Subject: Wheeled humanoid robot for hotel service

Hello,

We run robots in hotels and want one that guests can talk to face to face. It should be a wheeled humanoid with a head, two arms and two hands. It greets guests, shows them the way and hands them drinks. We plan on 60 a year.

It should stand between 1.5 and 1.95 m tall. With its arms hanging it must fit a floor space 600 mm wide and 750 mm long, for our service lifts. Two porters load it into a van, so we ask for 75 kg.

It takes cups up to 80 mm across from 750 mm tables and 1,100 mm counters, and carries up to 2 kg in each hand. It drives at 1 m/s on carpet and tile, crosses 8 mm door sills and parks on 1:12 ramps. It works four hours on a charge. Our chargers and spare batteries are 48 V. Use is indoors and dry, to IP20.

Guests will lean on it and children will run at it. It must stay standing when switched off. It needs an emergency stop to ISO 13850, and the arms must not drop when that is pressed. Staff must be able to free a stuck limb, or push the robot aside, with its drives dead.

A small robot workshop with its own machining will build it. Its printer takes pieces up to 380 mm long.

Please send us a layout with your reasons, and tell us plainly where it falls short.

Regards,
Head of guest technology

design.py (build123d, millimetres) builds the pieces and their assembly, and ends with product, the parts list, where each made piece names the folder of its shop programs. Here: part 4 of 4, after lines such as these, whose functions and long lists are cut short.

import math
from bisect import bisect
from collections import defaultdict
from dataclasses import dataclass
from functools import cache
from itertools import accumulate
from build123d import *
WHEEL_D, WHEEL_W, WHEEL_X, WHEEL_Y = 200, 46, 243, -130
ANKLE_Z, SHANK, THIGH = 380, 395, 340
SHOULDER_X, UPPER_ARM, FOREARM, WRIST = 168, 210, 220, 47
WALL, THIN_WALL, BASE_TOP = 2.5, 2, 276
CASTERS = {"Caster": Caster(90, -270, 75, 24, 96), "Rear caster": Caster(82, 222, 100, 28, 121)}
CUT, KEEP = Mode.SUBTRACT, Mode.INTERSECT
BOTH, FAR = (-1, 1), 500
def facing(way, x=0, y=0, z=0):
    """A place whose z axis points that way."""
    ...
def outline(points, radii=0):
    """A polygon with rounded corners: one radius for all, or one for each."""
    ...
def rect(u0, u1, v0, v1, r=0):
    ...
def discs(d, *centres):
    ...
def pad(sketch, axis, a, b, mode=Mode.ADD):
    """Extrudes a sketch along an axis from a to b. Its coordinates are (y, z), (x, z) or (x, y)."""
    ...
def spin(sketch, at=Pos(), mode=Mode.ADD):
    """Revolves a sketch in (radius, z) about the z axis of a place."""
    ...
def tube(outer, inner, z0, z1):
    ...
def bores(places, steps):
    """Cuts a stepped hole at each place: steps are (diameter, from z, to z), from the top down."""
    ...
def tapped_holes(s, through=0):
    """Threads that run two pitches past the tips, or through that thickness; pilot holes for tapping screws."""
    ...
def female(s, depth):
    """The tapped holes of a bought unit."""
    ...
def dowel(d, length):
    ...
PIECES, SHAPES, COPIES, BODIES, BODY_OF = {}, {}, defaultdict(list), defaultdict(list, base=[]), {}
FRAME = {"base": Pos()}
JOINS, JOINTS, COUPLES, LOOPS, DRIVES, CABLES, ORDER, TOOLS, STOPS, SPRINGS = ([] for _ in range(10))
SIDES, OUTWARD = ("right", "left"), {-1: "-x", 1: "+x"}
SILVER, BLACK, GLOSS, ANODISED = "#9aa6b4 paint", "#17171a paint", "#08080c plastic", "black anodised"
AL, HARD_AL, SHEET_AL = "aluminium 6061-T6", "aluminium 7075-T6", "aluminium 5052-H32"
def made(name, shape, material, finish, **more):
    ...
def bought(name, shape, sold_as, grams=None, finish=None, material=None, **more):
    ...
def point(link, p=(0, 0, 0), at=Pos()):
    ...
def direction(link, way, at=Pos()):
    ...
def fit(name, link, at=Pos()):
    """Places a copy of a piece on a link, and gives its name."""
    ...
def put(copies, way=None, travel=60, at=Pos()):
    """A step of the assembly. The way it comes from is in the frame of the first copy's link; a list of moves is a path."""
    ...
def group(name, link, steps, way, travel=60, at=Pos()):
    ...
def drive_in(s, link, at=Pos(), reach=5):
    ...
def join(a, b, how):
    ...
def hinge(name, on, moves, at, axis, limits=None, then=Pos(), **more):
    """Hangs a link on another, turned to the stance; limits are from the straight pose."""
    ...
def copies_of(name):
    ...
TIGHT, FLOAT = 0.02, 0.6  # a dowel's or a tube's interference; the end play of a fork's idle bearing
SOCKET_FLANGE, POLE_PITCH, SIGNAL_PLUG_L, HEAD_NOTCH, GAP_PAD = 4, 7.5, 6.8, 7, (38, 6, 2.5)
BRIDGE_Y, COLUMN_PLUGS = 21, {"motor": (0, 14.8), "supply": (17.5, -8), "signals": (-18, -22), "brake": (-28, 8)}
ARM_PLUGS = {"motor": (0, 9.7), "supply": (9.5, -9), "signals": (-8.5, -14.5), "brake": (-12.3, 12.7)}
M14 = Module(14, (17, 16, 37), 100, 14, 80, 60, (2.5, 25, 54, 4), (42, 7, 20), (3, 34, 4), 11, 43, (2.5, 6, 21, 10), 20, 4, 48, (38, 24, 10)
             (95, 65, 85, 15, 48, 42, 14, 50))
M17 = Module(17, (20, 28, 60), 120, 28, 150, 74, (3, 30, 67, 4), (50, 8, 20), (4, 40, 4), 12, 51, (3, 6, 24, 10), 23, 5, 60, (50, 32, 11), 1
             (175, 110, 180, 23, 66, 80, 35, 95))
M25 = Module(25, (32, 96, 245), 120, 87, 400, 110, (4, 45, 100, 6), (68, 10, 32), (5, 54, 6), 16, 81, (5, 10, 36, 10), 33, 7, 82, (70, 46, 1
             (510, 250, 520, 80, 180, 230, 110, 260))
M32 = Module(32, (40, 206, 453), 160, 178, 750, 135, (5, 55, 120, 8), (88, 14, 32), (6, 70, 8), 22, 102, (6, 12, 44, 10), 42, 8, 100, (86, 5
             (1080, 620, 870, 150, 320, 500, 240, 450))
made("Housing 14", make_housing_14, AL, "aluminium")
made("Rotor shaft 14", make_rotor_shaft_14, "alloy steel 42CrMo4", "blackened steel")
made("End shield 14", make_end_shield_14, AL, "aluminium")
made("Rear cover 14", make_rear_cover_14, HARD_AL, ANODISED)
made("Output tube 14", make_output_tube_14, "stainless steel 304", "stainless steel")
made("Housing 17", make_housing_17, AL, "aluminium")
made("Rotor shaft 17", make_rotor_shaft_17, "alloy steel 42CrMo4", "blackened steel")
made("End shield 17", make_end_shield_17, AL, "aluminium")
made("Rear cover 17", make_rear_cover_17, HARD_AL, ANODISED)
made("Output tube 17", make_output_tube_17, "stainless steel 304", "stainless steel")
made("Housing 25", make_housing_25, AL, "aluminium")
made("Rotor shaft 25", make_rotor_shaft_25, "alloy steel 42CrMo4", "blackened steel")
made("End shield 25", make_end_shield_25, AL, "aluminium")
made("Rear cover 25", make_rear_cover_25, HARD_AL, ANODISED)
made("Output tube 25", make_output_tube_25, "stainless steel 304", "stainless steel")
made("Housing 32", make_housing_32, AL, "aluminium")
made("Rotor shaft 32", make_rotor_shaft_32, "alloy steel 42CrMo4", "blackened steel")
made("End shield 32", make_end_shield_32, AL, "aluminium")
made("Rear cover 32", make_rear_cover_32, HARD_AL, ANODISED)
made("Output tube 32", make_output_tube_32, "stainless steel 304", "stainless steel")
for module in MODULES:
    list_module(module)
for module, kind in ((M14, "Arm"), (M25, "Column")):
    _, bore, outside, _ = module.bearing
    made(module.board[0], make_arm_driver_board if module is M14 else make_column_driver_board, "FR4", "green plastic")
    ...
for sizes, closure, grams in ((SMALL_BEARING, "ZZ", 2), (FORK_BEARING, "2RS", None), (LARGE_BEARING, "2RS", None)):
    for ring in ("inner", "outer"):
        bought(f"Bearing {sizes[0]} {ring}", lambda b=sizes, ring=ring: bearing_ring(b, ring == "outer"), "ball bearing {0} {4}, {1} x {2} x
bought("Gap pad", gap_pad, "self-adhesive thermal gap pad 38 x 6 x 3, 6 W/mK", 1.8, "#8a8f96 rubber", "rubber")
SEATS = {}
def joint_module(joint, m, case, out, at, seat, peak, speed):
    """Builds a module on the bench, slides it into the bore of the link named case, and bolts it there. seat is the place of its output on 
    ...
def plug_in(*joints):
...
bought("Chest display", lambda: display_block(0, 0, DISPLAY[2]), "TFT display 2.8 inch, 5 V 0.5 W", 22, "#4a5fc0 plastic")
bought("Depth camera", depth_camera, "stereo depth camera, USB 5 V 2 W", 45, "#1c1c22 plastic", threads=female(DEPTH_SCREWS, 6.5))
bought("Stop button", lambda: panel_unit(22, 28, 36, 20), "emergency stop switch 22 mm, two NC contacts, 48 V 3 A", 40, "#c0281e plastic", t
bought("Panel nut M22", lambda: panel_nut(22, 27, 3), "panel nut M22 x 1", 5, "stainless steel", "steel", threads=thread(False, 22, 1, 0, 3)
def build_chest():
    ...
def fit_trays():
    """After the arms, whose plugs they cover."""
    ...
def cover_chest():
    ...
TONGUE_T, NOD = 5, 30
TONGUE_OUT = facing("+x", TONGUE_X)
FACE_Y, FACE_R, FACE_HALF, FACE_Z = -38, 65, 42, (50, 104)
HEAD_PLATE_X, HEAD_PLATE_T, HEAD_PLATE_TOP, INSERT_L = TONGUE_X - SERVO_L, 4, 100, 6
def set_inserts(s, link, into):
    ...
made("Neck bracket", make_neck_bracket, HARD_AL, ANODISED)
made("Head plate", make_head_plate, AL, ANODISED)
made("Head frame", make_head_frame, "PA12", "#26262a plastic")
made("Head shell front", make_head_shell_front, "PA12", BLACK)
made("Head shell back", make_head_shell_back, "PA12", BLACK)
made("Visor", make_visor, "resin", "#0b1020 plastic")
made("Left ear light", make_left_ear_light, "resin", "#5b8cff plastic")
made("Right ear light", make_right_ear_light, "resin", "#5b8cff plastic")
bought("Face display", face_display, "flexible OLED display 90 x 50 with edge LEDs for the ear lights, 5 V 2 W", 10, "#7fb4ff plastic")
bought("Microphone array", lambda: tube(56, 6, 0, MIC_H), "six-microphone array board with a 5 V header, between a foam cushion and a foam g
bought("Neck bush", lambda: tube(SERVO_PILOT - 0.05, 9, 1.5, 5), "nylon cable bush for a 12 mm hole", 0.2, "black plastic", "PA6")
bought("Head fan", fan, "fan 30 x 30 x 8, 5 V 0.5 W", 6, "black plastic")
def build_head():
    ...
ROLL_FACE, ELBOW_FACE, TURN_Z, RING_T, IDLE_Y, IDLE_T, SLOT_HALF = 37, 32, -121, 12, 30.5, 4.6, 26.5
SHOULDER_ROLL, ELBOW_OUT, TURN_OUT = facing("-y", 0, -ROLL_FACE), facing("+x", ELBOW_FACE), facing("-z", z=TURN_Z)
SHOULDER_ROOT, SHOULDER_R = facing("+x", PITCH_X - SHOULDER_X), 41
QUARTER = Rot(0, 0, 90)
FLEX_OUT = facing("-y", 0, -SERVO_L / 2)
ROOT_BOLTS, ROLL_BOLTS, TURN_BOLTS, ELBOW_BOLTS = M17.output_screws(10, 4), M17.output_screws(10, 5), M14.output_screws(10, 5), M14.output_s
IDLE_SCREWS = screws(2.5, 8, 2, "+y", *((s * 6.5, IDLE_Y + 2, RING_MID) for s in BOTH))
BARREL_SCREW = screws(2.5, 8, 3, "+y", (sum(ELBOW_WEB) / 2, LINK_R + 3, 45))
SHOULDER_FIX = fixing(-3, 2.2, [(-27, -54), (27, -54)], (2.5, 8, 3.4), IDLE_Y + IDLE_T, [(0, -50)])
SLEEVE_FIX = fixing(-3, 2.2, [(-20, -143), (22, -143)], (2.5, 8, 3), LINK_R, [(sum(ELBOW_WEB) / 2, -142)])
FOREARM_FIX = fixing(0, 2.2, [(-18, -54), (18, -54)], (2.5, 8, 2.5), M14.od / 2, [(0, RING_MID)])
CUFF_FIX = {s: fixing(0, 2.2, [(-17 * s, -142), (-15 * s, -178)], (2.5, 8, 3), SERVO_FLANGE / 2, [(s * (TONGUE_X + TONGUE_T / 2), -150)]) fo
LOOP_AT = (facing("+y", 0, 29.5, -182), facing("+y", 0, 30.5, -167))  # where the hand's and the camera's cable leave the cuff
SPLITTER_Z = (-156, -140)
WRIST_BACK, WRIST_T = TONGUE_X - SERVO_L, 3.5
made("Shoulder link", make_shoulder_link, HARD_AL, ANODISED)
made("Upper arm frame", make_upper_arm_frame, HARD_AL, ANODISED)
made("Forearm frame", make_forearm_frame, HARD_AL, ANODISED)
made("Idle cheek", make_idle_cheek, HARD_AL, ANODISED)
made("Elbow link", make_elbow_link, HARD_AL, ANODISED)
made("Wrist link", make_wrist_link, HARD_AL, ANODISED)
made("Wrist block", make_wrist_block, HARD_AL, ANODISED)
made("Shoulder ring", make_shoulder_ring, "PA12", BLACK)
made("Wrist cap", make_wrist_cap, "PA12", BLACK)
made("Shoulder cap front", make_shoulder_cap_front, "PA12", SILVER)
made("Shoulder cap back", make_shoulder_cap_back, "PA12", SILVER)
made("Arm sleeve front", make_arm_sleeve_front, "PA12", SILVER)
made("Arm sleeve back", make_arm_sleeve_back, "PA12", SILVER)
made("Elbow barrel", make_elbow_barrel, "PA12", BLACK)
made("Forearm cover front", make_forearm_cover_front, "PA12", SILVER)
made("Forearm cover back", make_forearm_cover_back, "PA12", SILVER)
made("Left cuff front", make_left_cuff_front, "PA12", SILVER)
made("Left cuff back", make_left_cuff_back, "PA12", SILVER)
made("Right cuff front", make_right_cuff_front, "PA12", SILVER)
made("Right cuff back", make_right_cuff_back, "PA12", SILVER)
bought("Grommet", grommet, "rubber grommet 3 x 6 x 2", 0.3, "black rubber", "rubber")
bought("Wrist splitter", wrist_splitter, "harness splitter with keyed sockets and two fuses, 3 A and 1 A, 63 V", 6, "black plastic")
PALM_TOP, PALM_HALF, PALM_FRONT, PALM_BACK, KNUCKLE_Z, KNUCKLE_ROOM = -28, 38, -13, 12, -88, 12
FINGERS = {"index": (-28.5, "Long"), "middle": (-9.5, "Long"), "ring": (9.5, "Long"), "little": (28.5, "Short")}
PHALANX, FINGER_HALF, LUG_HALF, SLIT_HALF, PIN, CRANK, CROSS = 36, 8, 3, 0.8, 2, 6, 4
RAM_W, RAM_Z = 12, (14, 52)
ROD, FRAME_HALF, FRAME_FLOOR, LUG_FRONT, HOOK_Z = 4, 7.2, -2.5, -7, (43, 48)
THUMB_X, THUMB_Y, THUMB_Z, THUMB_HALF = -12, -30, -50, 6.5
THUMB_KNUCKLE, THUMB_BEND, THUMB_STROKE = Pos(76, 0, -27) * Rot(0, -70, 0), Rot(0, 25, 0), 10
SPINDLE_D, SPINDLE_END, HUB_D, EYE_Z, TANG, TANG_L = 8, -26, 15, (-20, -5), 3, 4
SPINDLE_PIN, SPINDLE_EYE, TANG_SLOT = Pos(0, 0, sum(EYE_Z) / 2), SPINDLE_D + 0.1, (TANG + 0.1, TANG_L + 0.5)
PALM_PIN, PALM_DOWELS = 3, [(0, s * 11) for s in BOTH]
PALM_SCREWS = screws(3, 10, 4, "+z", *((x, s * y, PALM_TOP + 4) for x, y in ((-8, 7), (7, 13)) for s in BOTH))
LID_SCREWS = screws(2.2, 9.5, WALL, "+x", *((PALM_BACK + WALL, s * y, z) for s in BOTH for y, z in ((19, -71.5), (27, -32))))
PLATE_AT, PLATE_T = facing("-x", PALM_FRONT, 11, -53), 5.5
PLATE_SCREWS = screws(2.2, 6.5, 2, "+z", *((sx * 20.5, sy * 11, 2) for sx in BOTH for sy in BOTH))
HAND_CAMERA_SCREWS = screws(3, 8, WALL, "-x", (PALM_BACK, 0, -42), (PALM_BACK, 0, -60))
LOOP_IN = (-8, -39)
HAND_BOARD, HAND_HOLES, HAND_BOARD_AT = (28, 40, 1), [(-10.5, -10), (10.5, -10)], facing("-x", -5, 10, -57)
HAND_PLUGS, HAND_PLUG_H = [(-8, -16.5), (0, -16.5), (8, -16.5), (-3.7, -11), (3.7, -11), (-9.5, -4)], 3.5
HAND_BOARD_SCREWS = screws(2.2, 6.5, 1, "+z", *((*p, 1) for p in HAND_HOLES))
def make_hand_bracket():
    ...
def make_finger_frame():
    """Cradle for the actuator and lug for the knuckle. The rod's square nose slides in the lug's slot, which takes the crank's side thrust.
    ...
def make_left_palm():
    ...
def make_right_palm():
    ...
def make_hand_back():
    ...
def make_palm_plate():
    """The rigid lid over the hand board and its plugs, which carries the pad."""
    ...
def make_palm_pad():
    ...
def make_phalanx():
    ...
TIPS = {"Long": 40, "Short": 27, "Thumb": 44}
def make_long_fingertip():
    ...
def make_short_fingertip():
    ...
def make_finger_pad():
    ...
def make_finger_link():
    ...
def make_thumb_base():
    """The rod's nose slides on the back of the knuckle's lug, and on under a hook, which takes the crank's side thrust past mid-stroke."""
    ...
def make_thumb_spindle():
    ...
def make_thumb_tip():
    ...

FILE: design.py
def ram_case():
    with BuildPart() as p:
        pad(rect(0, RAM_W, -RAM_W / 2, RAM_W / 2, 1), "z", *RAM_Z)
        bores([Pos(CRANK, 0)], [(6.1, 30, 16), (4.06, 16, RAM_Z[0])])
    return p.part


def ram_rod():
    with BuildPart() as p:
        spin(outline([(0, CRANK), (ROD / 2 - 0.01, CRANK), (ROD / 2 - 0.01, 28), (3, 28), (3, 30), (0, 30)]), Pos(CRANK, 0))
        pad(rect(CRANK - ROD / 2, CRANK + ROD / 2, CRANK - 2, CRANK + 3, 0.5), "y", -2.4, 2.4)
        pad(discs(PIN - TIGHT, (CRANK, CRANK)), "y", -FAR, FAR, CUT)
    return p.part


def swing_case():
    with BuildPart() as p:
        pad(rect(-6, 6, -6, 17, 1), "z", 0, 22)
        bores([Pos()], [(8.1, 6.05, 2.95), (5.06, 2.95, 0)])
    return p.part


def swing_shaft():
    with BuildPart() as p:
        spin(outline([(0, -TANG_L), (2.5, -TANG_L), (2.5, 3), (4, 3), (4, 6), (0, 6)]))
        for s in BOTH:
            pad(rect(-3, 3, s * TANG / 2, s * 3), "z", -TANG_L, -0.1, CUT)
    return p.part


def make_hand_board():
    with BuildPart() as p:
        with BuildSketch():
            Rectangle(*HAND_BOARD[:2])
            with Locations(*HAND_HOLES):
                Circle(1.2, mode=CUT)
        extrude(amount=HAND_BOARD[2])
    return p.part


DYED = "#17171a plastic"
made("Hand bracket", make_hand_bracket, HARD_AL, ANODISED)
made("Left palm", make_left_palm, "PA12", DYED)
made("Right palm", make_right_palm, "PA12", DYED)
made("Hand back", make_hand_back, "PA12", DYED)
made("Palm plate", make_palm_plate, "PA12", DYED)
made("Finger frame", make_finger_frame, "PA12", DYED)
made("Thumb spindle", make_thumb_spindle, HARD_AL, ANODISED)
made("Palm pad", make_palm_pad, "rubber NBR", "black rubber")
made("Phalanx", make_phalanx, AL, ANODISED)
made("Long fingertip", make_long_fingertip, "PA12", DYED)
made("Short fingertip", make_short_fingertip, "PA12", DYED)
made("Finger pad", make_finger_pad, "rubber NBR", "black rubber")
made("Finger link", make_finger_link, "stainless steel 304", "stainless steel")
made("Thumb base", make_thumb_base, "PA12", DYED)
made("Thumb tip", make_thumb_tip, "PA12", DYED)
made("Hand board", make_hand_board, "FR4", "green plastic")
RAM, SWING = "micro linear servo actuator 12 V 4 W, coreless motor and lead screw, 12 mm, 130 N", "micro servo actuator 12 V 4 W, 0.8 N m, metal gears"
bought("Finger actuator", ram_case, RAM, 19, ANODISED, "aluminium")
bought("Actuator rod", ram_rod, RAM, 3, "steel", "steel")
bought("Thumb servo", swing_case, SWING, 19, ANODISED, "aluminium")
bought("Thumb servo shaft", swing_shaft, SWING, 2.5, "steel", "steel")
bought("Insert M3", lambda: tube(PALM_SCREWS.d + 1, PALM_SCREWS.d, -INSERT_L, 0), f"INSERT M3x{INSERT_L}")
for pin_size in ((PIN, 6), (PIN, 12), (PIN, 16), (PALM_PIN, 10)):
    bought("Pin {}x{}".format(*pin_size), lambda size=pin_size: dowel(*size), "ISO2338 {}x{}".format(*pin_size))


def pinned(length, link, into, at):
    pin = fit(f"Pin 2x{length}", link, at * facing("+y", y=-length / 2))
    join(pin, into, "press")
    return put(pin, "+y", length + 20, at)


def ram(digit, link, at, way, stroke):
    """Lays an actuator in its cradle and pins its rod, which is the digit's driven axis."""
    rod = digit + " rod"
    FRAME[rod] = FRAME[link] * at
    JOINTS.append({"name": digit, "type": "slide", "on": link, "moves": rod, "at": point(rod, (CRANK, 0, RAM_Z[0])), "axis": direction(rod, "-z"), "range": [0, stroke]})
    LOOPS.append({"between": [digit, rod], "type": "slot", "at": point(rod, (CRANK, 0, CRANK)), "axis": direction(rod, "+y"), "along": direction(rod, (0.5 ** 0.5, 0, 0.5 ** 0.5))})
    pair = [fit("Finger actuator", link, at), fit("Actuator rod", rod)]
    DRIVES.append({"joint": digit, "by": pair, "rated": 80, "peak": 130, "speed": 12, "brake": True})
    return put(pair, way, 50, at) + pinned(12, rod, pair[1], Pos(CRANK, 0, CRANK))

def build_hand(s, side):
    hand = side + " hand"
    palm, swing_at = fit(f"{side.title()} palm", hand), Pos(THUMB_X, s * THUMB_Y, THUMB_Z)
    board_at = Pos(0, (s - 1) * HAND_BOARD_AT.position.Y) * HAND_BOARD_AT * Rot(0, 0, 90 - 90 * s)
    plate_at = Pos(0, (s - 1) * PLATE_AT.position.Y) * PLATE_AT
    steps = put(palm) + set_inserts(PALM_SCREWS, hand, palm) + put(fit("Hand board", hand, board_at), "-x", 30) + drive_in(HAND_BOARD_SCREWS, hand, board_at)
    for name, (y, size) in FINGERS.items():
        digit, at = f"{side} {name}", Pos(0, s * y, KNUCKLE_Z)
        end, bar = digit + " tip", digit + " link"
        hinge(digit + " knuckle", hand, digit, at, "+y")
        hinge(end, digit, end, Pos(0, 0, -PHALANX), "+y")
        hinge(bar, hand, bar, at * Pos(-CROSS, 0, CROSS), "+y", then=Pos(CROSS, 0, -CROSS))
        LOOPS.append({"between": [bar, end], "at": point(end, (CROSS, 0, CROSS)), "axis": direction(end, "+y")})
        tip = fit(f"{size} fingertip", end)
        inner = put(tip) + bonded("Finger pad", end, tip, "-x", facing("-x", 3 - FINGER_HALF, 0, 9.5 - TIPS[size])) + put(fit("Finger link", bar), "+z", 20) + pinned(6, end, tip, Pos(CROSS, 0, CROSS))
        finger = inner + put(fit("Phalanx", digit), "+x", 30) + pinned(16, end, tip, Pos())
        frame = fit("Finger frame", hand, at)
        unit = put(frame) + ram(digit, hand, at, "+z", 2 * CRANK) + group(digit, digit, finger, [(-4, 0, -4), (0, 0, -30)])
        steps += group(digit + " unit", hand, unit + pinned(16, hand, frame, at) + pinned(6, hand, frame, at * Pos(-CROSS, 0, CROSS)), "+x", 40)
    root, digit = side + " thumb base", side + " thumb"
    hinge(side + " thumb swing", hand, root, swing_at, "-z" if s > 0 else "+z", (0, 90), then=Rot(0, 0, -90 * s))
    hinge(digit + " knuckle", root, digit, THUMB_KNUCKLE, "+y")
    pair, base, tip = [fit("Thumb servo", hand, swing_at * Rot(0, 0, 90 - 90 * s)), fit("Thumb servo shaft", root)], fit("Thumb base", root), fit("Thumb tip", digit)
    DRIVES.append({"joint": side + " thumb swing", "by": pair, "rated": 0.4, "peak": 0.8, "speed": 90, "brake": False})
    thumb = (put(base) + ram(digit, root, THUMB_KNUCKLE, "+x", THUMB_STROKE) + put(tip, [(-4, 0, -4), (0, 0, -20)]) + pinned(12, root, base, THUMB_KNUCKLE)
             + bonded("Finger pad", digit, tip, "-x", THUMB_BEND * facing("-x", -6.5, 0, 9.5 - TIPS["Thumb"])))
    join(DRIVES[-1]["by"][0], base, "glue")
    steps += group(digit, root, thumb, "+x") + put(fit("Thumb spindle", root), "-z", 40) + pinned(12, root, base, SPINDLE_PIN * Rot(0, 0, 90 + 90 * s)) + put(pair, "+z", 30)
    plate = fit("Palm plate", hand, plate_at)
    steps += put(plate, "-x", 30) + drive_in(PLATE_SCREWS, hand, plate_at) + bonded("Palm pad", hand, plate, "-x", plate_at * Pos(0, 0, PLATE_T))
    lid = put(fit("Hand back", hand)) + put(fit("Hand camera", hand), "+x") + drive_in(HAND_CAMERA_SCREWS, hand)
    steps += group(hand + " back", hand, lid, "+x") + drive_in(LID_SCREWS, hand)
    bracket, dowels = fit("Hand bracket", hand), [fit("Pin 3x10", hand, Pos(*p, PALM_TOP + PALM_SCREWS.grip - 10)) for p in PALM_DOWELS]
    JOINS.extend([pin, bracket, "press"] for pin in dowels)
    TOOLS.append({"on": palm, "at": point(hand, (-30, 0, KNUCKLE_Z + 10)), "payload_kg": 2})
    return steps + group(hand + " bracket", hand, put(bracket) + put(dowels, "-z", 15), "+z") + drive_in(PALM_SCREWS, hand)


def hand_camera():
    x = PALM_BACK + WALL
    with BuildPart() as p:
        pad(rect(x, x + 24, -21, 21, [0, 7, 7, 0]), "z", -68, -33)
        pad(discs(9, (x + 13, -9), (x + 13, 9)), "z", -68, -67, CUT)
        tapped_holes(HAND_CAMERA_SCREWS, through=7)
    return p.part


bought("Hand camera", hand_camera, "short-range depth camera, USB 5 V 1.5 W", 55, DYED, threads=female(HAND_CAMERA_SCREWS, 7))


def build_arm(s, side):
    shoulder, upper, elbow, forearm, cuff, wrist, hand = (f"{side} {link}" for link in ("shoulder", "upper arm", "elbow link", "forearm", "cuff", "wrist", "hand"))
    pitch_at, along, elbow_at, wrist_at = facing(OUTWARD[s], s * PITCH_X), "-z" if s > 0 else "+z", Pos(0, 0, -UPPER_ARM), Pos(0, 0, -FOREARM)
    hinge(side + " shoulder pitch", "chest", shoulder, Pos(s * SHOULDER_X, 0), "-x", (-170, 170))
    hinge(side + " shoulder roll", shoulder, upper, Pos(), "-y" if s > 0 else "+y", (-10, 190))
    hinge(side + " arm turn", upper, elbow, Pos(), along, (-150, 150))
    hinge(side + " elbow", elbow, forearm, elbow_at, "-x", (-30, 110))
    hinge(side + " forearm turn", forearm, cuff, Pos(), along, (-150, 150), then=Rot(0, 0, 90 - 90 * s))
    hinge(side + " wrist pitch", cuff, wrist, wrist_at, OUTWARD[-s], (-40, 40))
    hinge(side + " wrist flex", wrist, hand, Pos(0, 0, -WRIST), "+y", (-90, 90))
    flip = Rot(0, 90 - 90 * s, 0)
    steps = joint_module(side + " shoulder pitch", M17, "chest", shoulder, pitch_at * Rot(0, 0, 180), flip * SHOULDER_ROOT, 60, 126) + plug_in(side + " shoulder pitch")
    steps += bonded("Shoulder bezel", "chest", f"Crossed roller ring 17-{len(COPIES['Crossed roller ring 17'])}", OUTWARD[s], pitch_at)
    link = fit("Shoulder link", shoulder, flip)
    steps += put(link, OUTWARD[s]) + drive_in(ROOT_BOLTS, shoulder, flip * SHOULDER_ROOT)
    roll = joint_module(side + " shoulder roll", M17, shoulder, upper, SHOULDER_ROLL * Rot(0, 0, 90 * s), SHOULDER_ROLL, 60, 126) + plug_in(side + " shoulder roll")
    for way, y in (("-y", M17.shoulder - ROLL_FACE), ("+y", ROLL_FACE - M17.shoulder)):
        roll += bonded("Shoulder ring", shoulder, link, way, flip * facing(way, y=y))
    arm = put(fit("Upper arm frame", upper)) + joint_module(side + " arm turn", M14, upper, elbow, TURN_OUT, TURN_OUT, 35, 132) + put(fit("Elbow link", elbow), "-z") + drive_in(TURN_BOLTS, elbow, TURN_OUT)
    bend = joint_module(side + " elbow", M14, elbow, forearm, elbow_at * ELBOW_OUT * QUARTER, ELBOW_OUT * QUARTER, 35, 132) + plug_in(side + " elbow")
    frame = put(fit("Forearm frame", forearm, QUARTER)) + joint_module(side + " forearm turn", M14, forearm, cuff, TURN_OUT * QUARTER.inverse(), TURN_OUT, 19, 132)
    arm += bend + put(fit("Elbow barrel", elbow, elbow_at), "-x", 80) + drive_in(BARREL_SCREW, elbow, elbow_at)
    arm += group(forearm, forearm, frame, "+x", 80) + drive_in(ELBOW_BOLTS, forearm, ELBOW_OUT) + idle_side([side + " elbow"], "Idle cheek", IDLE_SCREWS, QUARTER)
    tongue = fit("Wrist link", cuff)
    arm += plug_in(side + " forearm turn") + put(tongue, "-z") + drive_in(TURN_BOLTS, cuff, TURN_OUT) + bonded("Wrist splitter", cuff, tongue, "-x")
    block = fit("Wrist block", wrist)
    gimbal = (put(block) + servo(side + " wrist pitch", wrist, cuff, TONGUE_OUT, WRIST_T, 206) + servo(side + " wrist flex", wrist, hand, Pos(0, 0, -WRIST) * FLEX_OUT, WRIST_T, 206)
              + bonded("Wrist cap", wrist, block, "-x", travel=50))
    arm += group(wrist, wrist, gimbal, "-x") + drive_in(horn_screws(TONGUE_T), cuff, wrist_at * TONGUE_OUT) + group(hand, hand, build_hand(s, side), "-y", 80) + drive_in(horn_screws(4), hand, FLEX_OUT)
    ahead = Rot(0, 0, 90 - 90 * s)
    back = put(fit(f"{side.title()} cuff back", cuff, ahead)) + put([fit("Grommet", cuff, ahead * at) for at in LOOP_AT], "+y", 20, ahead)
    arm += close_up(f"{side.title()} cuff", cuff, CUFF_FIX[s], 70, back=back, at=ahead) + close_up("Forearm cover", forearm, FOREARM_FIX, 70) + close_up("Arm sleeve", elbow, SLEEVE_FIX, 70)
    steps += roll + group(side + " arm", upper, arm, "-y", 160) + drive_in(ROLL_BOLTS, upper, SHOULDER_ROLL) + idle_side([side + " shoulder roll"], "Idle cheek", IDLE_SCREWS)
    return steps + plug_in(side + " arm turn") + close_up("Shoulder cap", upper, SHOULDER_FIX, 70)


ORDER += build_base() + build_column() + cover_base() + build_chest() + build_arm(-1, "right") + build_arm(1, "left") + fit_trays() + cover_chest() + build_head()


# ---------------------------------------------------------------- cables
BEND = 3.3  # least radius, in diameters
TRUNK = ((4, -4.1, "#8c1c1c rubber"), (4, 0, "#55585e rubber"), (4, 4.1, "black rubber"))  # plus, signals and return: diameter, lane, colour
ARM_LEADS = {"plus": (1.5, -2.6, "#8c1c1c rubber"), "minus": (1.5, -1.05, "black rubber"), "camera": (2, 0.75, "#55585e rubber"), "CAN": (1.5, 2.55, "#2f6b3a rubber")}
LEADS = ((-0.5, "black rubber"), (0.5, "#8c1c1c rubber"))  # lane, colour


def on(link, *points, at=Pos(), radius=0):
    return [(link, Vector(point(link, p, at)), radius) for p in points]


def cable(d, corners, finish="black rubber"):
    """Lays a cable along straight runs between corners, with a bend at each."""
    ways = [(b[1] - a[1]).normalized() for a, b in zip(corners, corners[1:])]
    runs = [(b[1] - a[1]).length for a, b in zip(corners, corners[1:])]
    legs = [0, *((c[2] or BEND * d) * math.tan(math.radians(u.get_angle(v)) / 2) for c, u, v in zip(corners[1:], ways, ways[1:])), 0]
    through = [(*corners[0][:2], ways[0])]
    for k, (link, corner, _) in enumerate(corners[1:-1], 1):
        leg = legs[k] and legs[k] * min(1, runs[k - 1] / (legs[k - 1] + legs[k]), runs[k] / (legs[k] + legs[k + 1]))
        through += [(link, corner - ways[k - 1] * leg, ways[k - 1]), (link, corner + ways[k] * leg, ways[k])]
    through.append((*corners[-1][:2], ways[-1]))
    through = [a for a, b in zip(through, [*through[1:], None]) if b is None or (a[1] - b[1]).length > 0.4]
    CABLES.append({"d": d, "finish": finish, "through": [[link, tuple(p), tuple(way)] for link, p, way in through]})


def fanned(lane):
    """Where a lead of the trunk lies at a connector."""
    return lane / TRUNK[2][1] * POLE_PITCH


def from_socket(joint, lane):
    """A module's own leads run from its socket across the board and into the output tube."""
    m, case, _, at, _ = SEATS[joint]
    start, aside = (lane, 1) if m.size < 20 else (fanned(lane), 3.5)
    return on(case, (start, m.socket_y - m.socket_t, m.lane_z), (lane, -aside, m.lane_z), (lane, -aside, 5 - m.shield), at=at)


def leave(joint, lane, by):
    """The same, and on to a corner so far in front of the output."""
    m, _, out, _, on_out = SEATS[joint]
    return from_socket(joint, lane) + on(out, (lane, 0, -m.race), (lane, 0, by), at=on_out)


def to_plug(joint, lane, by):
    """From a corner so far behind a module's plugs into the one of that lead."""
    m, case, _, at, _ = SEATS[joint]
    x, z = (lane, m.poles[bisect((-2, 0), lane)][1] - m.floor) if m.size < 20 else (fanned(lane), m.lane_z)
    return on(case, *((x, m.socket_y + m.plug[1] + far, z) for far in (by, 0)), at=at)


def power_plug(name, x=0):
    return tuple((POWER_AT * Pos(x, 0) * Pos(*POWER_PLUGS[name], POWER_BOARD[2])).position)


def unit_port(name, x, y):
    at, size = UNITS[name]
    return tuple((at * Pos(x, y, size[2])).position)


def riser(start, high, *via):
    """From a plug in the base to that height over the floor, and on at that height."""
    return on("base", start, *((*p, high) for p in (start[:2], *via)))


def jumper(start, end, high, *via):
    return riser(start, high, *via) + riser(end, high)[::-1]


def wire_modules():
    for m, case, _, at, _ in SEATS.values():
        top, inlet = -m.board_at - m.board[2], m.socket_y - m.socket_t
        motor, supply, signals, brake = ((x, -y) for x, y in (ARM_PLUGS if m.size < 20 else COLUMN_PLUGS).values())
        high, half, tap, low = (3.9, 2, 1.8, 1.2) if m.size < 20 else (9.7, 10, 4, 4)
        cable(m.lead_d, on(case, (*m.lead_at, -m.shoulder - 1 - m.stator[2]), (*m.lead_at, top - high), (*motor, top - high), at=at), "#b8641e rubber")
        for d, s, plug, colour in ((tap, 1, supply, "#8c1c1c rubber"), (1.5, -1, signals, "#2f6b3a rubber")):
            cable(d, on(case, (s * half, inlet - 0.6 * (s < 0), top - low), (*plug, top - low), at=at), colour)
        # the brake's pair of cores comes up in the motor lead's sleeve, and leaves it at the board
        cable(0.8, on(case, (*m.lead_at, m.magnet / 2 - m.web), (*m.lead_at, top - high), (*brake, top - high), at=at))


def wire_base():
    front, axle, red, yellow = PACK_Y - PACK_L / 2, AXLE_END - 17, "#8c1c1c rubber", "#c8a41e rubber"
    hub, guard, driver, chopper = (lambda x, y, name=name: unit_port(name, x, y) for name in ("Base hub", "Safety controller", "Wheel driver", "Brake chopper"))
    second, first = (lambda x, y, at=at: tuple((at * Pos(x, y, CONTACTOR_H)).position) for at in CONTACTOR_AT)
    behind = lambda at, far, deep: on("base", (0, 0, -far), (0, 0, -deep), at=at)
    cable(4, riser(power_plug("right pack"), 160, (-162, -112), (-162, front)), red)
    cable(4, riser(power_plug("left pack"), 182, (110, -140), (110, front)), red)
    cable(4, jumper(power_plug("wheel driver"), driver(-49, 11), 128), red)
    cable(4, jumper(power_plug("to contactors"), first(9, 0), 164), red)
    cable(4, jumper(first(-9, 0), second(9, 0), 152), red)
    cable(4, jumper(second(-9, 0), power_plug("from contactors"), 154), red)
    cable(1.5, jumper(power_plug("precharge"), second(9, -3), 147), red)
    cable(4, jumper(power_plug("chopper"), chopper(12, 0), 130, (-54, -104)), red)
    cable(2.5, jumper(power_plug("safety controller"), guard(-5, -48), 113, (-5, -150)), red)
    cable(2.5, jumper(power_plug("base hub"), hub(-42, -14), 118, (3, -140), (3, 80)), red)
    for plug, name, deep, z in (("power switch", "Power switch", 26, 122), ("charger", "Charge socket", 18, 136), ("brake release", "Release button", 26, 141)):
        cable(3.5, riser(power_plug(plug), z, (-54, -130), (-54, 100)) + behind(SOCKETS[name], 55, deep))
    selector = SOCKETS["Release selector"]
    cable(1.5, behind(SOCKETS["Release button"] * Pos(4, 0), 34, 26)[::-1] + behind(selector * Pos(-4, 0), 34, 26), red)
    cable(1.5, riser(driver(-55, 20), 131, (4, -124), (4, 100)) + behind(selector * Pos(4, 0), 50, 26), red)
    cable(2, behind(selector, 55, 26)[::-1] + on("base", (17, 100, 144), (17, -66, 144)) + to_plug("column turn", 0, 9), red)
    for s, contactor_port in zip(BOTH, (second, first)):
        cable(2.5, jumper(contactor_port(0, 12), guard(s * 30, -48), 146), yellow)
    cable(2, jumper(driver(-55, 28), guard(3, -40), 123, (3, -116)), yellow)
    cable(2, jumper(hub(-28, -17), guard(30, 48), 117), yellow)
    cable(2, riser(guard(-14, 48), 146, (-14, 90)) + behind(SOCKETS["Reset button"], 40, 26), yellow)
    cable(2, jumper(driver(-55, 36), hub(-34, -6), 127, (7, -114), (7, 80)), "#2f6b3a rubber")
    for s, side, x in zip(BOTH, SIDES, (-25, 35)):
        crossing = on("base", (s * 158, -160, 144)) * (s < 0) + riser(driver(x, 30 * (s > 0)), 144)[::-1]
        cable(4.5, on("cradle", *((s * x, WHEEL_Y, WHEEL_D / 2) for x in (WHEEL_X - 13, axle))) + on("base", (s * axle, WHEEL_Y, 144)) + crossing)
        cable(2, riser(hub(30 + 8 * s, -14), 196, *[(-100, 96)] * (s < 0), (s * 186, EYES[side].position.Y)) + behind(EYES[side], 27, 20))
    cable(2.5, jumper(tuple(LIDAR_AT["front"].position), hub(-24, 0), 134, (0, 84)))
    cable(2.5, jumper(tuple(LIDAR_AT["rear"].position), hub(-14, 14), 156))
    cable(2, riser(hub(-34, 6), 139, (-5, 90), (-5, -180)) + behind(EYES["front"], 30, 20))
    cable(2, riser(hub(0, 14), EYES["rear"].position.Z) + behind(EYES["rear"], 30, 20))


def wire_column():
    level, high = 3.2, TURN_AT.position.Z + M32.lane_z
    cable(2.5, riser(unit_port("Base hub", -42, 4), 142, (8.5, 90), (8.5, -66)) + to_plug("column turn", 0, 9), "#2f6b3a rubber")
    cable(2.5, riser(unit_port("Safety controller", -12, -40), 124, (-8.5, -66)) + to_plug("column turn", 0, 9), "#c8a41e rubber")
    for (d, lane, colour), (plug, x, *via) in zip(TRUNK, (("trunk", 3.6), ("computer", 0, (-46, -124)), ("trunk", -3.6))):
        wide = fanned(lane)
        ends = {link: [on(link, (wide, COUPLER_MOUTH + y, COUPLER_H), at=at) for y in (-COUPLER_L, M25.plug[1])] for link, (_, at) in COUPLERS.items()}
        cable(d, riser(power_plug(plug, x), high, *via) + to_plug("column turn", lane, 20), colour)
        face = PLATE_OUT + COUPLER_H
        cable(d, from_socket("column turn", lane) + on("turntable", (0, lane, TABLE_Z - 20), (0, lane, TABLE_Z + 11), (face, lane, TABLE_Z + 11), (face, wide, ANKLE_Z - 48)) + ends["turntable"][0], colour)
        cable(d, leave("ankle", lane, face - LEG_FACE) + ends["turntable"][1], colour)
        web = SHANK_FACE - SHANK_WEB - level
        cable(d, to_plug("ankle", lane, 27)[::-1] + on("shank", (web, lane, 140), (web, lane, SHANK - 140)) + to_plug("knee", -lane, 31), colour)
        face = POCKET_X + level
        cable(d, leave("knee", -lane, face - LEG_FACE) + on("thigh", (face, lane, 88), (POCKET_X + COUPLER_H, wide, 110)) + ends["thigh"][0], colour)
        cable(d, from_socket("hip", lane) + on("thigh", (HIP_OUT_X - M25.race, lane, THIGH), (face, lane, THIGH), (face, lane, 168), (POCKET_X + COUPLER_H, wide, 148)) + ends["thigh"][1], colour)
        out = BEND * d
        cable(d, to_plug("hip", lane, out)[::-1] + on("hip block", (wide, M25.socket_y + M25.plug[1] + out, -wide)) + to_plug("waist roll", -lane, 8), colour)
        face = ROLL_Y - YOKE_T - COUPLER_H
        cable(d, from_socket("waist roll", -lane) + on("waist", (lane, ROLL_Y + 3, 0), (wide, face, 0)) + ends["waist"][0], colour)
        cable(d, from_socket("waist yaw", -lane) + on("waist", (lane, 0, YAW_Z + 16), (lane, 0, YAW_Z - 12), (wide, face, YAW_Z - 12)) + ends["waist"][1], colour)
        tail = to_plug("waist yaw", -lane, 13 - 0.6 * wide)[::-1]
        x, _, z = (FRAME["chest"].inverse() * Pos(tail[-1][1])).position
        cable(d, tail + on("chest", (x, -SIDE_HALF - TRAY_T, z)), colour)


def from_fuse(way, x, z, lane=0):
    """From one of the three ways in the fuse box's front to a place before the tray's window."""
    outlet, y, level = sum(FUSE_X) / 2, BOX_FRONT - 9, BOX_Z[1] - 9 - 7 * way + lane
    return on("chest", (outlet, BOX_FRONT, level), (outlet, y, level), (x, y, level), (x, y, z))


def wire_chest():
    port, hub_y, (hub_foot, hub_top), bridge = SIDE_HALF + TRAY_T, -SIDE_HALF - 15, BOX_Z, BRIDGE_Z + BRIDGE_T
    cable(4, on("chest", (18, port, -14), (18, hub_y + 6, -14), (18, hub_y + 6, hub_top)))
    cable(2.5, on("chest", (0, 0, -28), (0, 0, -37), at=STOP_AT) + on("chest", (62, 58, -110), (62, hub_y, -110), (30, hub_y, -88), (30, hub_y, hub_foot)), "#c8a41e rubber")
    cable(2, on("chest", (-18, port, -12), (-18, -76, -12)) + on("chest", (0, 20, 0), (0, DISPLAY[2], 0), at=DISPLAY_AT))
    cable(2.5, on("chest", (-18, port, -16), (-18, -90, -16)) + on("chest", (0, 32, 0), (0, 20, 0), at=CHEST_CAMERA_AT))
    cable(2, from_fuse(2, 0, -4) + on("chest", (0, -5.3, -4), (0, -5.3, bridge)), "#8c1c1c rubber")
    cable(1.5, on("chest", (5.3, hub_y, hub_top), (5.3, hub_y, -4), (5.3, 0, -4), (5.3, 0, bridge)), "#2f6b3a rubber")
    for lane, colour in LEADS:
        cable(0.8, on("head", (4 + lane, -21, 151), (4 + lane, -21, 130), (4 + lane, 20, 76), (4 + lane, 43, 76)), colour)
        for s in BOTH:
            cable(0.8, on("chest", (s * 19, port, lane - 7), (s * 19, -66, lane - 7), (s * 28, -66, lane - 7)), colour)
    head = {(-1.4, -1.4): (2.5, [(-1.4, -31, 118), (-1.4, -64, 118)]), (1.4, -1.4): (2, [(1.4, -31, 77), (1.4, FACE_Y - FACE_R, 77)]), (-1.4, 1.4): (2.5, [(-1.4, -28, 120), (-4, -21, 135), (-4, -21, 151)]),
            (1.4, 1.4): (2, [(7, -28, 20), (7, -38, 28), (-29, -38, 28), (-29, 0, 0), (-18, 0, 0)])}
    for (x, y), (d, inside) in head.items():
        start = on("chest", (x, port, y), (x, y, y)) * (min(x, y) < 0)  # the last lead runs on from the neck's first servo
        cable(d, start + on("chest", (x, y, bridge)) + on("neck", (x, y, -68), (x, y, -54), (x, y - 26, -20)) + on("head", (x, y - 29.5, 6), *inside))


def wire_arm(s, side):
    link = lambda name: f"{side} {name}"
    pitch, roll, turn, elbow, twist = map(link, ("shoulder pitch", "shoulder roll", "arm turn", "elbow", "forearm turn"))
    for name, (d, lane, colour) in ARM_LEADS.items():
        x, y, z = s * (12 + lane), -SIDE_HALF - 20, s * lane
        source = {"camera": on("chest", (x, SIDE_HALF + TRAY_T, z)), "CAN": on("chest", (x, y, BOX_Z[1]), (x, y, z))}.get(name) or from_fuse(s < 0, x, z, lane)
        cable(d, source + on("chest", (x, -M17.socket_y - M17.plug[1] - 6.5, z)) + to_plug(pitch, lane, 6.5), colour)
        cable(d, from_socket(pitch, lane) + on(link("shoulder"), (-s * 70, 0, s * lane), (-s * 46, 0, s * lane)) + to_plug(roll, lane, 10), colour)
        cable(d, from_socket(roll, lane) + on(link("upper arm"), (lane, -25, 0), (lane, -44, 0)) + to_plug(turn, lane, 12.5), colour)
        cable(d, from_socket(turn, lane) + on(link("elbow link"), (0, lane, TURN_Z + 11), (0, lane, TURN_Z - 19)) + to_plug(elbow, lane, 12), colour)
        cable(d, leave(elbow, lane, 5.4) + on(link("forearm"), (ELBOW_FACE + 5.4, lane, -41)) + to_plug(twist, lane, 6.5), colour)
        cable(d, leave(twist, lane, TURN_Z - SPLITTER_Z[1]), colour)
    out, foot, (hand_x, hand_z) = WRIST_BACK - WRIST_T - 1.6, SPLITTER_Z[0], LOOP_IN
    cable(2, on(link("cuff"), (10, 0, foot), (10, 0, -176), (22.6, 0, -198), (22.6, 0, -FOREARM), (8, 0, -FOREARM)) + on(link("wrist"), (WRIST_BACK + 5, 0, 2.4)))
    cable(2, on(link("wrist"), (WRIST_BACK + 2, 0, 0), (out, 0, 0), (out, 23.5, -36), (0, 23.5, -WRIST), (0, SERVO_L / 2 - 2, -WRIST)))
    ends = ([(hand_x, s * 24, hand_z), (hand_x, s * 24, hand_z - 10)], [(24, s * 21, hand_z)])
    for k, (at, end) in enumerate(zip(LOOP_AT, ends)):
        z = at.position.Z
        cable(3, on(link("cuff"), (0, s * 3.5 * k, foot), (0, s * 3.5 * k, z), (0, s * at.position.Y, z)) + on(link("cuff"), (0, s * 58, z), radius=30) + on(link("wrist"), (6 * k, s * 106, -24), radius=60)
              + on(link("hand"), (end[0][0], s * 62, hand_z), radius=30) + on(link("hand"), (end[0][0], s * PALM_HALF, hand_z), *end))
    board_x, board_y, board_z = HAND_BOARD_AT.position
    mouth = board_x - HAND_BOARD[2] - HAND_PLUG_H
    for lane, colour in LEADS:
        x, z = mouth - 3.5 + s * lane, KNUCKLE_Z + RAM_Z[1] - 2 - s * lane
        # each finger's pair has its own way to its own plug; the right hand's board lies the other way up
        for y, slot, k in zip((FINGERS["index"][0], -4.5, 4.5, FINGERS["little"][0]), (-7, -4.5, 4.5, 15), (0, 4, 3, 5) if s > 0 else (2, 3, 4, 5)):
            plug = (s * (board_y + HAND_PLUGS[k][1]), board_z + s * (HAND_PLUGS[k][0] - 0.5 + lane))
            channel = [(-2.7, s * y, z), (-2.7, s * slot, z)] if y != slot else []
            cable(0.8, on(link("hand"), (0, s * y, z), *channel, (x, s * slot, z), (x, *plug), (mouth, *plug)), colour)
        cable(0.8, on(link("hand"), (-9, s * (THUMB_Y + 17), lane - 46), (-7, s * -6, lane - 46)), colour)
        cable(0.6, on(link("thumb base"), (CRANK + lane, 0, RAM_Z[1]), (CRANK + lane, 0, RAM_Z[1] + 8), at=THUMB_KNUCKLE) + on(link("thumb base"), (16, s * -12, lane - 4), (9, s * -13, lane - 10), (-6, s * -12, lane - 10))
              + on(link("hand"), (-9, s * -18, lane - 60), (-8, s * -6, lane - 60)), colour)


wire_modules()
wire_base()
wire_column()
wire_chest()
for sign, hand_side in zip(BOTH, SIDES):
    wire_arm(sign, hand_side)


def grasp(side, stroke):
    return {f"{side} {digit}": stroke for digit in FINGERS} | {f"{side} thumb": stroke / 4}


MOVES = [
    ({"roll": 300, "neck yaw": 20, "left shoulder pitch": 50, "left shoulder roll": 35, "left arm turn": -30, "left elbow": 85, "left wrist pitch": 25}, 1.5),
    ({"ankle": 28, "knee": 66, "hip": 48, "neck yaw": -15, "neck pitch": 15, "left shoulder pitch": 25, "left shoulder roll": 15, "left arm turn": 0, "left wrist pitch": 0,
      "right shoulder pitch": 55, "right shoulder roll": 8, "right elbow": 35, "right wrist flex": -20, "right thumb swing": 80}, 1.8),
    ({**grasp("right", 2.6), "right wrist flex": 0}, 0.8),
    ({"ankle": 0, "knee": 0, "hip": 0, "column turn": 20, "waist yaw": 25, "waist roll": 4, "neck pitch": 0, "right shoulder pitch": 35, "right arm turn": 15, "right elbow": 50, "right forearm turn": -10,
      "right wrist pitch": 5, "left elbow": 60, "left forearm turn": -25, "left wrist flex": -20, "left thumb swing": -40, **grasp("left", 4)}, 1.8),
]
HELD = list(accumulate((move for move, _ in MOVES), dict.__or__, initial={drive["joint"]: 0 for drive in DRIVES if "wheel" not in drive["joint"]}))
SHOW = [{"move": move, "seconds": seconds} for move, (_, seconds) in zip(HELD[1:], MOVES)]

if __name__ == "__main__":
    assembly = Compound(children=[
        *copies_of("Chassis plate"),  # Chassis plate
        *copies_of("Caster beam"),  # Caster beam
        *copies_of("Screw M8x20"),  # Screw M8x20
        *copies_of("Caster stem"),  # Caster stem
        *copies_of("Caster fork"),  # Caster fork
        *copies_of("Caster wheel"),  # Caster wheel
        *copies_of("Rear caster beam"),  # Rear caster beam
        *copies_of("Rear caster stem"),  # Rear caster stem
        *copies_of("Rear caster fork"),  # Rear caster fork
        *copies_of("Rear caster wheel"),  # Rear caster wheel
        *copies_of("Wheel cradle"),  # Wheel cradle
        *copies_of("Pin 8x30"),  # Pin 8x30
        *copies_of("Pivot block"),  # Pivot block
        *copies_of("Pivot bush"),  # Pivot bush
        *copies_of("Screw M6x25"),  # Screw M6x25
        *copies_of("Axle block"),  # Axle block
        *copies_of("Screw M8x30"),  # Screw M8x30
        *copies_of("Hub motor stator"),  # Hub motor stator
        *copies_of("Hub motor rim"),  # Hub motor rim
        *copies_of("Tyre"),  # Tyre
        *copies_of("Set screw"),  # Set screw
        *copies_of("Wheel cap"),  # Wheel cap
        *copies_of("Spring post"),  # Spring post
        *copies_of("Screw M6x20"),  # Screw M6x20
        *copies_of("Wheel spring"),  # Wheel spring
        *copies_of("Spring cap"),  # Spring cap
        *copies_of("Battery pack"),  # Battery pack
        *copies_of("Battery strap"),  # Battery strap
        *copies_of("Screw M5x8"),  # Screw M5x8
        *copies_of("Board standoff"),  # Board standoff
        *copies_of("Power board"),  # Power board
        *copies_of("Screw M3x12"),  # Screw M3x12
        *copies_of("Wheel driver"),  # Wheel driver
        *copies_of("Screw M4x10"),  # Screw M4x10
        *copies_of("Safety controller"),  # Safety controller
        *copies_of("Base hub"),  # Base hub
        *copies_of("Brake chopper"),  # Brake chopper
        *copies_of("Contactor"),  # Contactor
        *copies_of("Screw M4x12"),  # Screw M4x12
        *copies_of("Deck post"),  # Deck post
        *copies_of("Deck"),  # Deck
        *copies_of("Housing 32"),  # Housing 32
        *copies_of("End shield 32"),  # End shield 32
        *copies_of("Stator 32"),  # Stator 32
        *copies_of("Brake 32"),  # Brake 32
        *copies_of("Rear cover 32"),  # Rear cover 32
        *copies_of("Crossed roller ring 32"),  # Crossed roller ring 32
        *copies_of("Lip seal 32"),  # Lip seal 32
        *copies_of("Circular spline 32"),  # Circular spline 32
        *copies_of("Rotor shaft 32"),  # Rotor shaft 32
        *copies_of("Rotor 32"),  # Rotor 32
        *copies_of("Brake disc 32"),  # Brake disc 32
        *copies_of("Wave generator 32"),  # Wave generator 32
        *copies_of("Output flange 32"),  # Output flange 32
        *copies_of("Flexspline 32"),  # Flexspline 32
        *copies_of("Output tube 32"),  # Output tube 32
        *copies_of("Screw M6x12"),  # Screw M6x12
        *copies_of("Bearing 6805 outer"),  # Bearing 6805 outer
        *copies_of("Bearing 6805 inner"),  # Bearing 6805 inner
        *copies_of("Wave spring 37"),  # Wave spring 37
        *copies_of("Column tube bush"),  # Column tube bush
        *copies_of("Column motor encoder ring"),  # Column motor encoder ring
        *copies_of("Column output encoder ring"),  # Column output encoder ring
        *copies_of("Spacer M3"),  # Spacer M3
        *copies_of("Column driver board"),  # Column driver board
        *copies_of("Column board bush"),  # Column board bush
        *copies_of("Column lead bush"),  # Column lead bush
        *copies_of("Column socket"),  # Column socket
        *copies_of("Screw M3x10"),  # Screw M3x10
        *copies_of("Gap pad"),  # Gap pad
        *copies_of("Pin 5x16"),  # Pin 5x16
        *copies_of("Screw M5x40"),  # Screw M5x40
        *copies_of("Screw M3x30"),  # Screw M3x30
        *copies_of("Screw M5x55"),  # Screw M5x55
        *copies_of("Column power plug"),  # Column power plug
        *copies_of("Column signal plug"),  # Column signal plug
        *copies_of("Turntable"),  # Turntable
        *copies_of("Pin 8x20"),  # Pin 8x20
        *copies_of("Ankle drive plate"),  # Ankle drive plate
        *copies_of("Screw M6x16"),  # Screw M6x16
        *copies_of("Shank frame"),  # Shank frame
        *copies_of("Cable clip"),  # Cable clip
        *copies_of("Shank cap"),  # Shank cap
        *copies_of("Coupler holder"),  # Coupler holder
        *copies_of("Trunk coupler"),  # Trunk coupler
        *copies_of("Ankle idle plate"),  # Ankle idle plate
        *copies_of("Thigh drive plate"),  # Thigh drive plate
        *copies_of("Thigh web"),  # Thigh web
        *copies_of("Hip bracket"),  # Hip bracket
        *copies_of("Housing 25"),  # Housing 25
        *copies_of("End shield 25"),  # End shield 25

        *copies_of("Stator 25"),  # Stator 25
        *copies_of("Brake 25"),  # Brake 25
        *copies_of("Rear cover 25"),  # Rear cover 25
        *copies_of("Crossed roller ring 25"),  # Crossed roller ring 25
        *copies_of("Lip seal 25"),  # Lip seal 25
        *copies_of("Circular spline 25"),  # Circular spline 25
        *copies_of("Rotor shaft 25"),  # Rotor shaft 25
        *copies_of("Rotor 25"),  # Rotor 25
        *copies_of("Brake disc 25"),  # Brake disc 25
        *copies_of("Wave generator 25"),  # Wave generator 25
        *copies_of("Output flange 25"),  # Output flange 25
        *copies_of("Flexspline 25"),  # Flexspline 25
        *copies_of("Output tube 25"),  # Output tube 25
        *copies_of("Screw M5x10"),  # Screw M5x10
        *copies_of("Screw M4x35"),  # Screw M4x35
        *copies_of("Screw M4x45"),  # Screw M4x45
        *copies_of("Screw M5x30"),  # Screw M5x30
        *copies_of("Thigh idle plate"),  # Thigh idle plate
        *copies_of("Ankle cover back"),  # Ankle cover back
        *copies_of("Ankle cover front"),  # Ankle cover front
        *copies_of("Tapping screw 2.9x13"),  # Tapping screw 2.9x13
        *copies_of("Shank cover back"),  # Shank cover back
        *copies_of("Shank cover front"),  # Shank cover front
        *copies_of("Hip cover back"),  # Hip cover back
        *copies_of("Hip cover front"),  # Hip cover front
        *copies_of("Screw M3x8"),  # Screw M3x8
        *copies_of("Thigh cover back"),  # Thigh cover back
        *copies_of("Thigh cover front"),  # Thigh cover front
        *copies_of("Knee cheek"),  # Knee cheek
        *copies_of("Fork cover"),  # Fork cover
        *copies_of("Ankle cap"),  # Ankle cap
        *copies_of("Front apron"),  # Front apron
        *copies_of("Wide camera"),  # Wide camera
        *copies_of("Front lid"),  # Front lid
        *copies_of("Lidar"),  # Lidar
        *copies_of("Rear apron"),  # Rear apron
        *copies_of("Power switch"),  # Power switch
        *copies_of("Panel nut M16"),  # Panel nut M16
        *copies_of("Charge socket"),  # Charge socket
        *copies_of("Reset button"),  # Reset button
        *copies_of("Release button"),  # Release button
        *copies_of("Release selector"),  # Release selector
        *copies_of("Rear lid"),  # Rear lid
        *copies_of("Right skirt"),  # Right skirt
        *copies_of("Right arc"),  # Right arc
        *copies_of("Left skirt"),  # Left skirt
        *copies_of("Left arc"),  # Left arc
        *copies_of("Chest floor"),  # Chest floor
        *copies_of("Waist yoke"),  # Waist yoke
        *copies_of("Screw M5x16"),  # Screw M5x16
        *copies_of("Chest side"),  # Chest side
        *copies_of("Neck bridge"),  # Neck bridge
        *copies_of("Servo case"),  # Servo case
        *copies_of("Servo output"),  # Servo output
        *copies_of("Screw M2.5x14"),  # Screw M2.5x14
        *copies_of("Collar"),  # Collar
        *copies_of("Tapping screw 2.9x19"),  # Tapping screw 2.9x19
        *copies_of("Screw M4x16"),  # Screw M4x16
        *copies_of("Housing 17"),  # Housing 17
        *copies_of("End shield 17"),  # End shield 17
        *copies_of("Stator 17"),  # Stator 17
        *copies_of("Brake 17"),  # Brake 17
        *copies_of("Rear cover 17"),  # Rear cover 17
        *copies_of("Crossed roller ring 17"),  # Crossed roller ring 17
        *copies_of("Lip seal 17"),  # Lip seal 17
        *copies_of("Circular spline 17"),  # Circular spline 17
        *copies_of("Rotor shaft 17"),  # Rotor shaft 17
        *copies_of("Rotor 17"),  # Rotor 17
        *copies_of("Brake disc 17"),  # Brake disc 17
        *copies_of("Wave generator 17"),  # Wave generator 17
        *copies_of("Output flange 17"),  # Output flange 17
        *copies_of("Flexspline 17"),  # Flexspline 17
        *copies_of("Output tube 17"),  # Output tube 17
        *copies_of("Screw M3x6"),  # Screw M3x6
        *copies_of("Bearing 6702 outer"),  # Bearing 6702 outer
        *copies_of("Bearing 6702 inner"),  # Bearing 6702 inner
        *copies_of("Wave spring 21"),  # Wave spring 21
        *copies_of("Arm tube bush"),  # Arm tube bush
        *copies_of("Arm motor encoder ring"),  # Arm motor encoder ring
        *copies_of("Arm output encoder ring"),  # Arm output encoder ring
        *copies_of("Spacer M2"),  # Spacer M2
        *copies_of("Arm driver board"),  # Arm driver board
        *copies_of("Arm board bush"),  # Arm board bush
        *copies_of("Arm lead bush"),  # Arm lead bush
        *copies_of("Arm socket"),  # Arm socket
        *copies_of("Screw M2x6"),  # Screw M2x6
        *copies_of("Pin 3x12"),  # Pin 3x12
        *copies_of("Screw M3x20"),  # Screw M3x20
        *copies_of("Screw M2x16"),  # Screw M2x16
        *copies_of("Arm power plug"),  # Arm power plug
        *copies_of("Arm signal plug"),  # Arm signal plug
        *copies_of("Shoulder bezel"),  # Shoulder bezel
        *copies_of("Shoulder link"),  # Shoulder link
        *copies_of("Shoulder ring"),  # Shoulder ring
        *copies_of("Upper arm frame"),  # Upper arm frame
        *copies_of("Housing 14"),  # Housing 14
        *copies_of("End shield 14"),  # End shield 14
        *copies_of("Stator 14"),  # Stator 14
        *copies_of("Brake 14"),  # Brake 14
        *copies_of("Rear cover 14"),  # Rear cover 14
        *copies_of("Crossed roller ring 14"),  # Crossed roller ring 14
        *copies_of("Lip seal 14"),  # Lip seal 14
        *copies_of("Circular spline 14"),  # Circular spline 14
        *copies_of("Rotor shaft 14"),  # Rotor shaft 14
        *copies_of("Rotor 14"),  # Rotor 14
        *copies_of("Brake disc 14"),  # Brake disc 14
        *copies_of("Wave generator 14"),  # Wave generator 14
        *copies_of("Output flange 14"),  # Output flange 14
        *copies_of("Flexspline 14"),  # Flexspline 14
        *copies_of("Output tube 14"),  # Output tube 14
        *copies_of("Screw M2.5x6"),  # Screw M2.5x6
        *copies_of("Screw M2.5x20"),  # Screw M2.5x20
        *copies_of("Screw M2.5x25"),  # Screw M2.5x25
        *copies_of("Elbow link"),  # Elbow link
        *copies_of("Forearm frame"),  # Forearm frame
        *copies_of("Elbow barrel"),  # Elbow barrel
        *copies_of("Screw M2.5x8"),  # Screw M2.5x8
        *copies_of("Idle cheek"),  # Idle cheek
        *copies_of("Bearing 6802 outer"),  # Bearing 6802 outer
        *copies_of("Bearing 6802 inner"),  # Bearing 6802 inner
        *copies_of("Wrist link"),  # Wrist link
        *copies_of("Wrist splitter"),  # Wrist splitter
        *copies_of("Wrist block"),  # Wrist block
        *copies_of("Wrist cap"),  # Wrist cap
        *copies_of("Screw M2.5x10"),  # Screw M2.5x10
        *copies_of("Right palm"),  # Right palm
        *copies_of("Insert M3"),  # Insert M3
        *copies_of("Hand board"),  # Hand board
        *copies_of("Tapping screw 2.2x6.5"),  # Tapping screw 2.2x6.5
        *copies_of("Long fingertip"),  # Long fingertip
        *copies_of("Finger pad"),  # Finger pad
        *copies_of("Finger link"),  # Finger link
        *copies_of("Pin 2x6"),  # Pin 2x6
        *copies_of("Phalanx"),  # Phalanx
        *copies_of("Pin 2x16"),  # Pin 2x16
        *copies_of("Finger frame"),  # Finger frame
        *copies_of("Finger actuator"),  # Finger actuator
        *copies_of("Actuator rod"),  # Actuator rod
        *copies_of("Pin 2x12"),  # Pin 2x12
        *copies_of("Short fingertip"),  # Short fingertip
        *copies_of("Thumb servo"),  # Thumb servo
        *copies_of("Thumb servo shaft"),  # Thumb servo shaft
        *copies_of("Thumb base"),  # Thumb base
        *copies_of("Thumb tip"),  # Thumb tip
        *copies_of("Thumb spindle"),  # Thumb spindle
        *copies_of("Palm plate"),  # Palm plate
        *copies_of("Palm pad"),  # Palm pad
        *copies_of("Hand back"),  # Hand back
        *copies_of("Hand camera"),  # Hand camera
        *copies_of("Tapping screw 2.2x9.5"),  # Tapping screw 2.2x9.5
        *copies_of("Hand bracket"),  # Hand bracket
        *copies_of("Pin 3x10"),  # Pin 3x10
        *copies_of("Right cuff back"),  # Right cuff back
        *copies_of("Grommet"),  # Grommet
        *copies_of("Right cuff front"),  # Right cuff front
        *copies_of("Forearm cover back"),  # Forearm cover back
        *copies_of("Forearm cover front"),  # Forearm cover front
        *copies_of("Arm sleeve back"),  # Arm sleeve back
        *copies_of("Arm sleeve front"),  # Arm sleeve front
        *copies_of("Shoulder cap back"),  # Shoulder cap back
        *copies_of("Shoulder cap front"),  # Shoulder cap front
        *copies_of("Left palm"),  # Left palm
        *copies_of("Left cuff back"),  # Left cuff back
        *copies_of("Left cuff front"),  # Left cuff front
        *copies_of("Chest tray"),  # Chest tray
        *copies_of("Computer"),  # Computer
        *copies_of("Bus hub"),  # Bus hub
        *copies_of("Fuse box"),  # Fuse box
        *copies_of("Speaker"),  # Speaker
        *copies_of("Chest cover front"),  # Chest cover front
        *copies_of("Chest panel"),  # Chest panel
        *copies_of("Belly panel"),  # Belly panel
        *copies_of("Chest display"),  # Chest display
        *copies_of("Depth camera"),  # Depth camera
        *copies_of("Chest cover back"),  # Chest cover back
        *copies_of("Stop button"),  # Stop button
        *copies_of("Panel nut M22"),  # Panel nut M22
        *copies_of("Right waist flap"),  # Right waist flap
        *copies_of("Left waist flap"),  # Left waist flap
        *copies_of("Head frame"),  # Head frame
        *copies_of("Head plate"),  # Head plate
        *copies_of("Face display"),  # Face display
        *copies_of("Microphone array"),  # Microphone array
        *copies_of("Head fan"),  # Head fan
        *copies_of("Tapping screw 2.2x13"),  # Tapping screw 2.2x13
        *copies_of("Neck bracket"),  # Neck bracket
        *copies_of("Neck bush"),  # Neck bush
        *copies_of("Head shell front"),  # Head shell front
        *copies_of("Visor"),  # Visor
        *copies_of("Left ear light"),  # Left ear light
        *copies_of("Right ear light"),  # Right ear light
        *copies_of("Head shell back"),  # Head shell back
    ])
    product = {
        "name": "Wheeled humanoid service robot",
        "yearly": 60,
        "pieces": PIECES,
        "bodies": BODIES,
        "joins": JOINS,
        "joints": JOINTS,
        "stops": STOPS,
        "springs": SPRINGS,
        "bends": [*([f"{side.title()} waist flap-1", f"Thigh cover {half}-1"] for side in SIDES for half in ("front", "back")), ["Belly panel-1", "Thigh cover front-1"]],
        "loops": LOOPS,
        "couples": COUPLES,
        "drives": DRIVES,  # the controller keeps the limbs apart, the centre of mass over the castors and the base within 1 m/s2; each range is given by itself
        "tools": TOOLS,
        "rolls": {"along": [0, -1, 0], "wheels": [["right wheel", "Tyre-1"], ["left wheel", "Tyre-2"], *([f"{end.lower()} {k} wheel", f"{end} wheel-{k}"] for end in CASTERS for k in (1, 2))]},
        # Rails
        #   PACK   48 V, 2 x 30 A: two 10 Ah packs, each with its own fuse and protection, to the power board. The charge socket comes in by an ideal diode and a 7.5 A fuse, so its pins are dead.
        #   DRIVE  48 V, 50 A, 6 mm2 on M5 terminals: two contactors in series. The first closes on a 22 ohm precharge resistor and its force-guided relay; the second bridges them 2 s later,
        #     and the relay opens. Either contactor then cuts the rail by itself. The brake chopper holds it under 58 V.
        #     Wheels: 20 A fuse, 2.5 mm2. Trunk: 30 A fuse, 4 mm2 up the column to the fuse box. Each arm: 10 A fuse, 0.75 mm2 PTFE. Neck: 3 A fuse.
        #     In each wrist splitter: 3 A for the two servos, 1 A for the hand. The controller holds the trunk to 1.3 kW and each arm to 450 W.
        #   LOGIC  48 V, 5 A: fuse and power switch; by the trunk's signal cable to the bus hub, which makes 24 V, 5 A for the computer.
        #   RELEASE 48 V, 2 A: fused from PACK, ahead of power switch and contactors. While the release button is held, it opens the brakes that the selector names: none, wheels, leg, waist, or arms
        #     and neck. It passes no processor and feeds no bridge. The computer shuts down with a tenth of the charge left for it, and the charger feeds it too.
        #   12 V, 3 A: converter on the power board, for the safety controller with the contactors' coils and for the base hub with its sensors. Each hand board makes its own 12 V, 3 A.
        #   5 V, 3 A: the computer's USB ports.
        # Loads; a motor's amperes flow in its phases, and the rail gives only its power
        #   Hub motors, their encoders and their brakes: wheel driver, 2 x 15 A, one cable through each axle; its CAN lead goes to the base hub.
        #   Six column motors (16 A, 31 A peak) and their brakes: a column driver board each, by the orange lead. Ten arm motors (3.2 A, 6.7 A peak) and their brakes: an arm driver board each.
        #   Each of these boards reads its two encoder rings directly, and taps supply, CAN, both torque-off channels and its release line from the module's socket. From there the module's leads run through its
        #   output tube to the next plug or coupler; they are loose torsion-rated strands, and a joint turns them less than half a turn either way.
        #   Wrist servos and their brakes: wrist splitter. Neck servos and their brakes: fuse box and bus hub. They have their drivers and encoders inside.
        #   Finger actuators and thumb servo: hand board, by their own leads; hand board: the lower loop at the wrist. Hand camera: the upper loop, and a USB lead of its own up the arm to the computer.
        #   Depth cameras, both displays, microphones and speakers: computer; head fan: the microphone board's header.
        #   Lidars and wide cameras: base hub, which reaches the bus hub and the computer by the signal cable's Ethernet pair.
        #   Stop button: two channels, by the yellow lead, plain terminals in the bus hub and two pairs of the signal cable to the safety controller. That at once drops both 48 V torque-off channels,
        #   which kills the gate supply of all 16 driver boards and 6 servos and shuts their brakes, and quick-stops the wheels; 1.2 s later it opens both contactors. The computer stays on.
        #   They close again only if the mirror contacts and the precharge relay agree, the computer enables and the reset button is pressed.
        #   The trunk's signal cable has 19 cores: LOGIC 4, Ethernet 2, CAN 2, stop button 4, torque-off 2, release 3, screens 2. The green lead of each arm and of the neck has CAN, torque-off and release.
        #   Each CAN bus has 120 ohms at both ends: in the bought hub, driver or servo that ends it, and on each hand board.
        "cables": CABLES,
        "order": ORDER,
        "show": SHOW,
        "spec": {"size": [None, None, 1740], "grams": 75000, "volts": 48, "run_hours": 4, "ip": 20},
    }
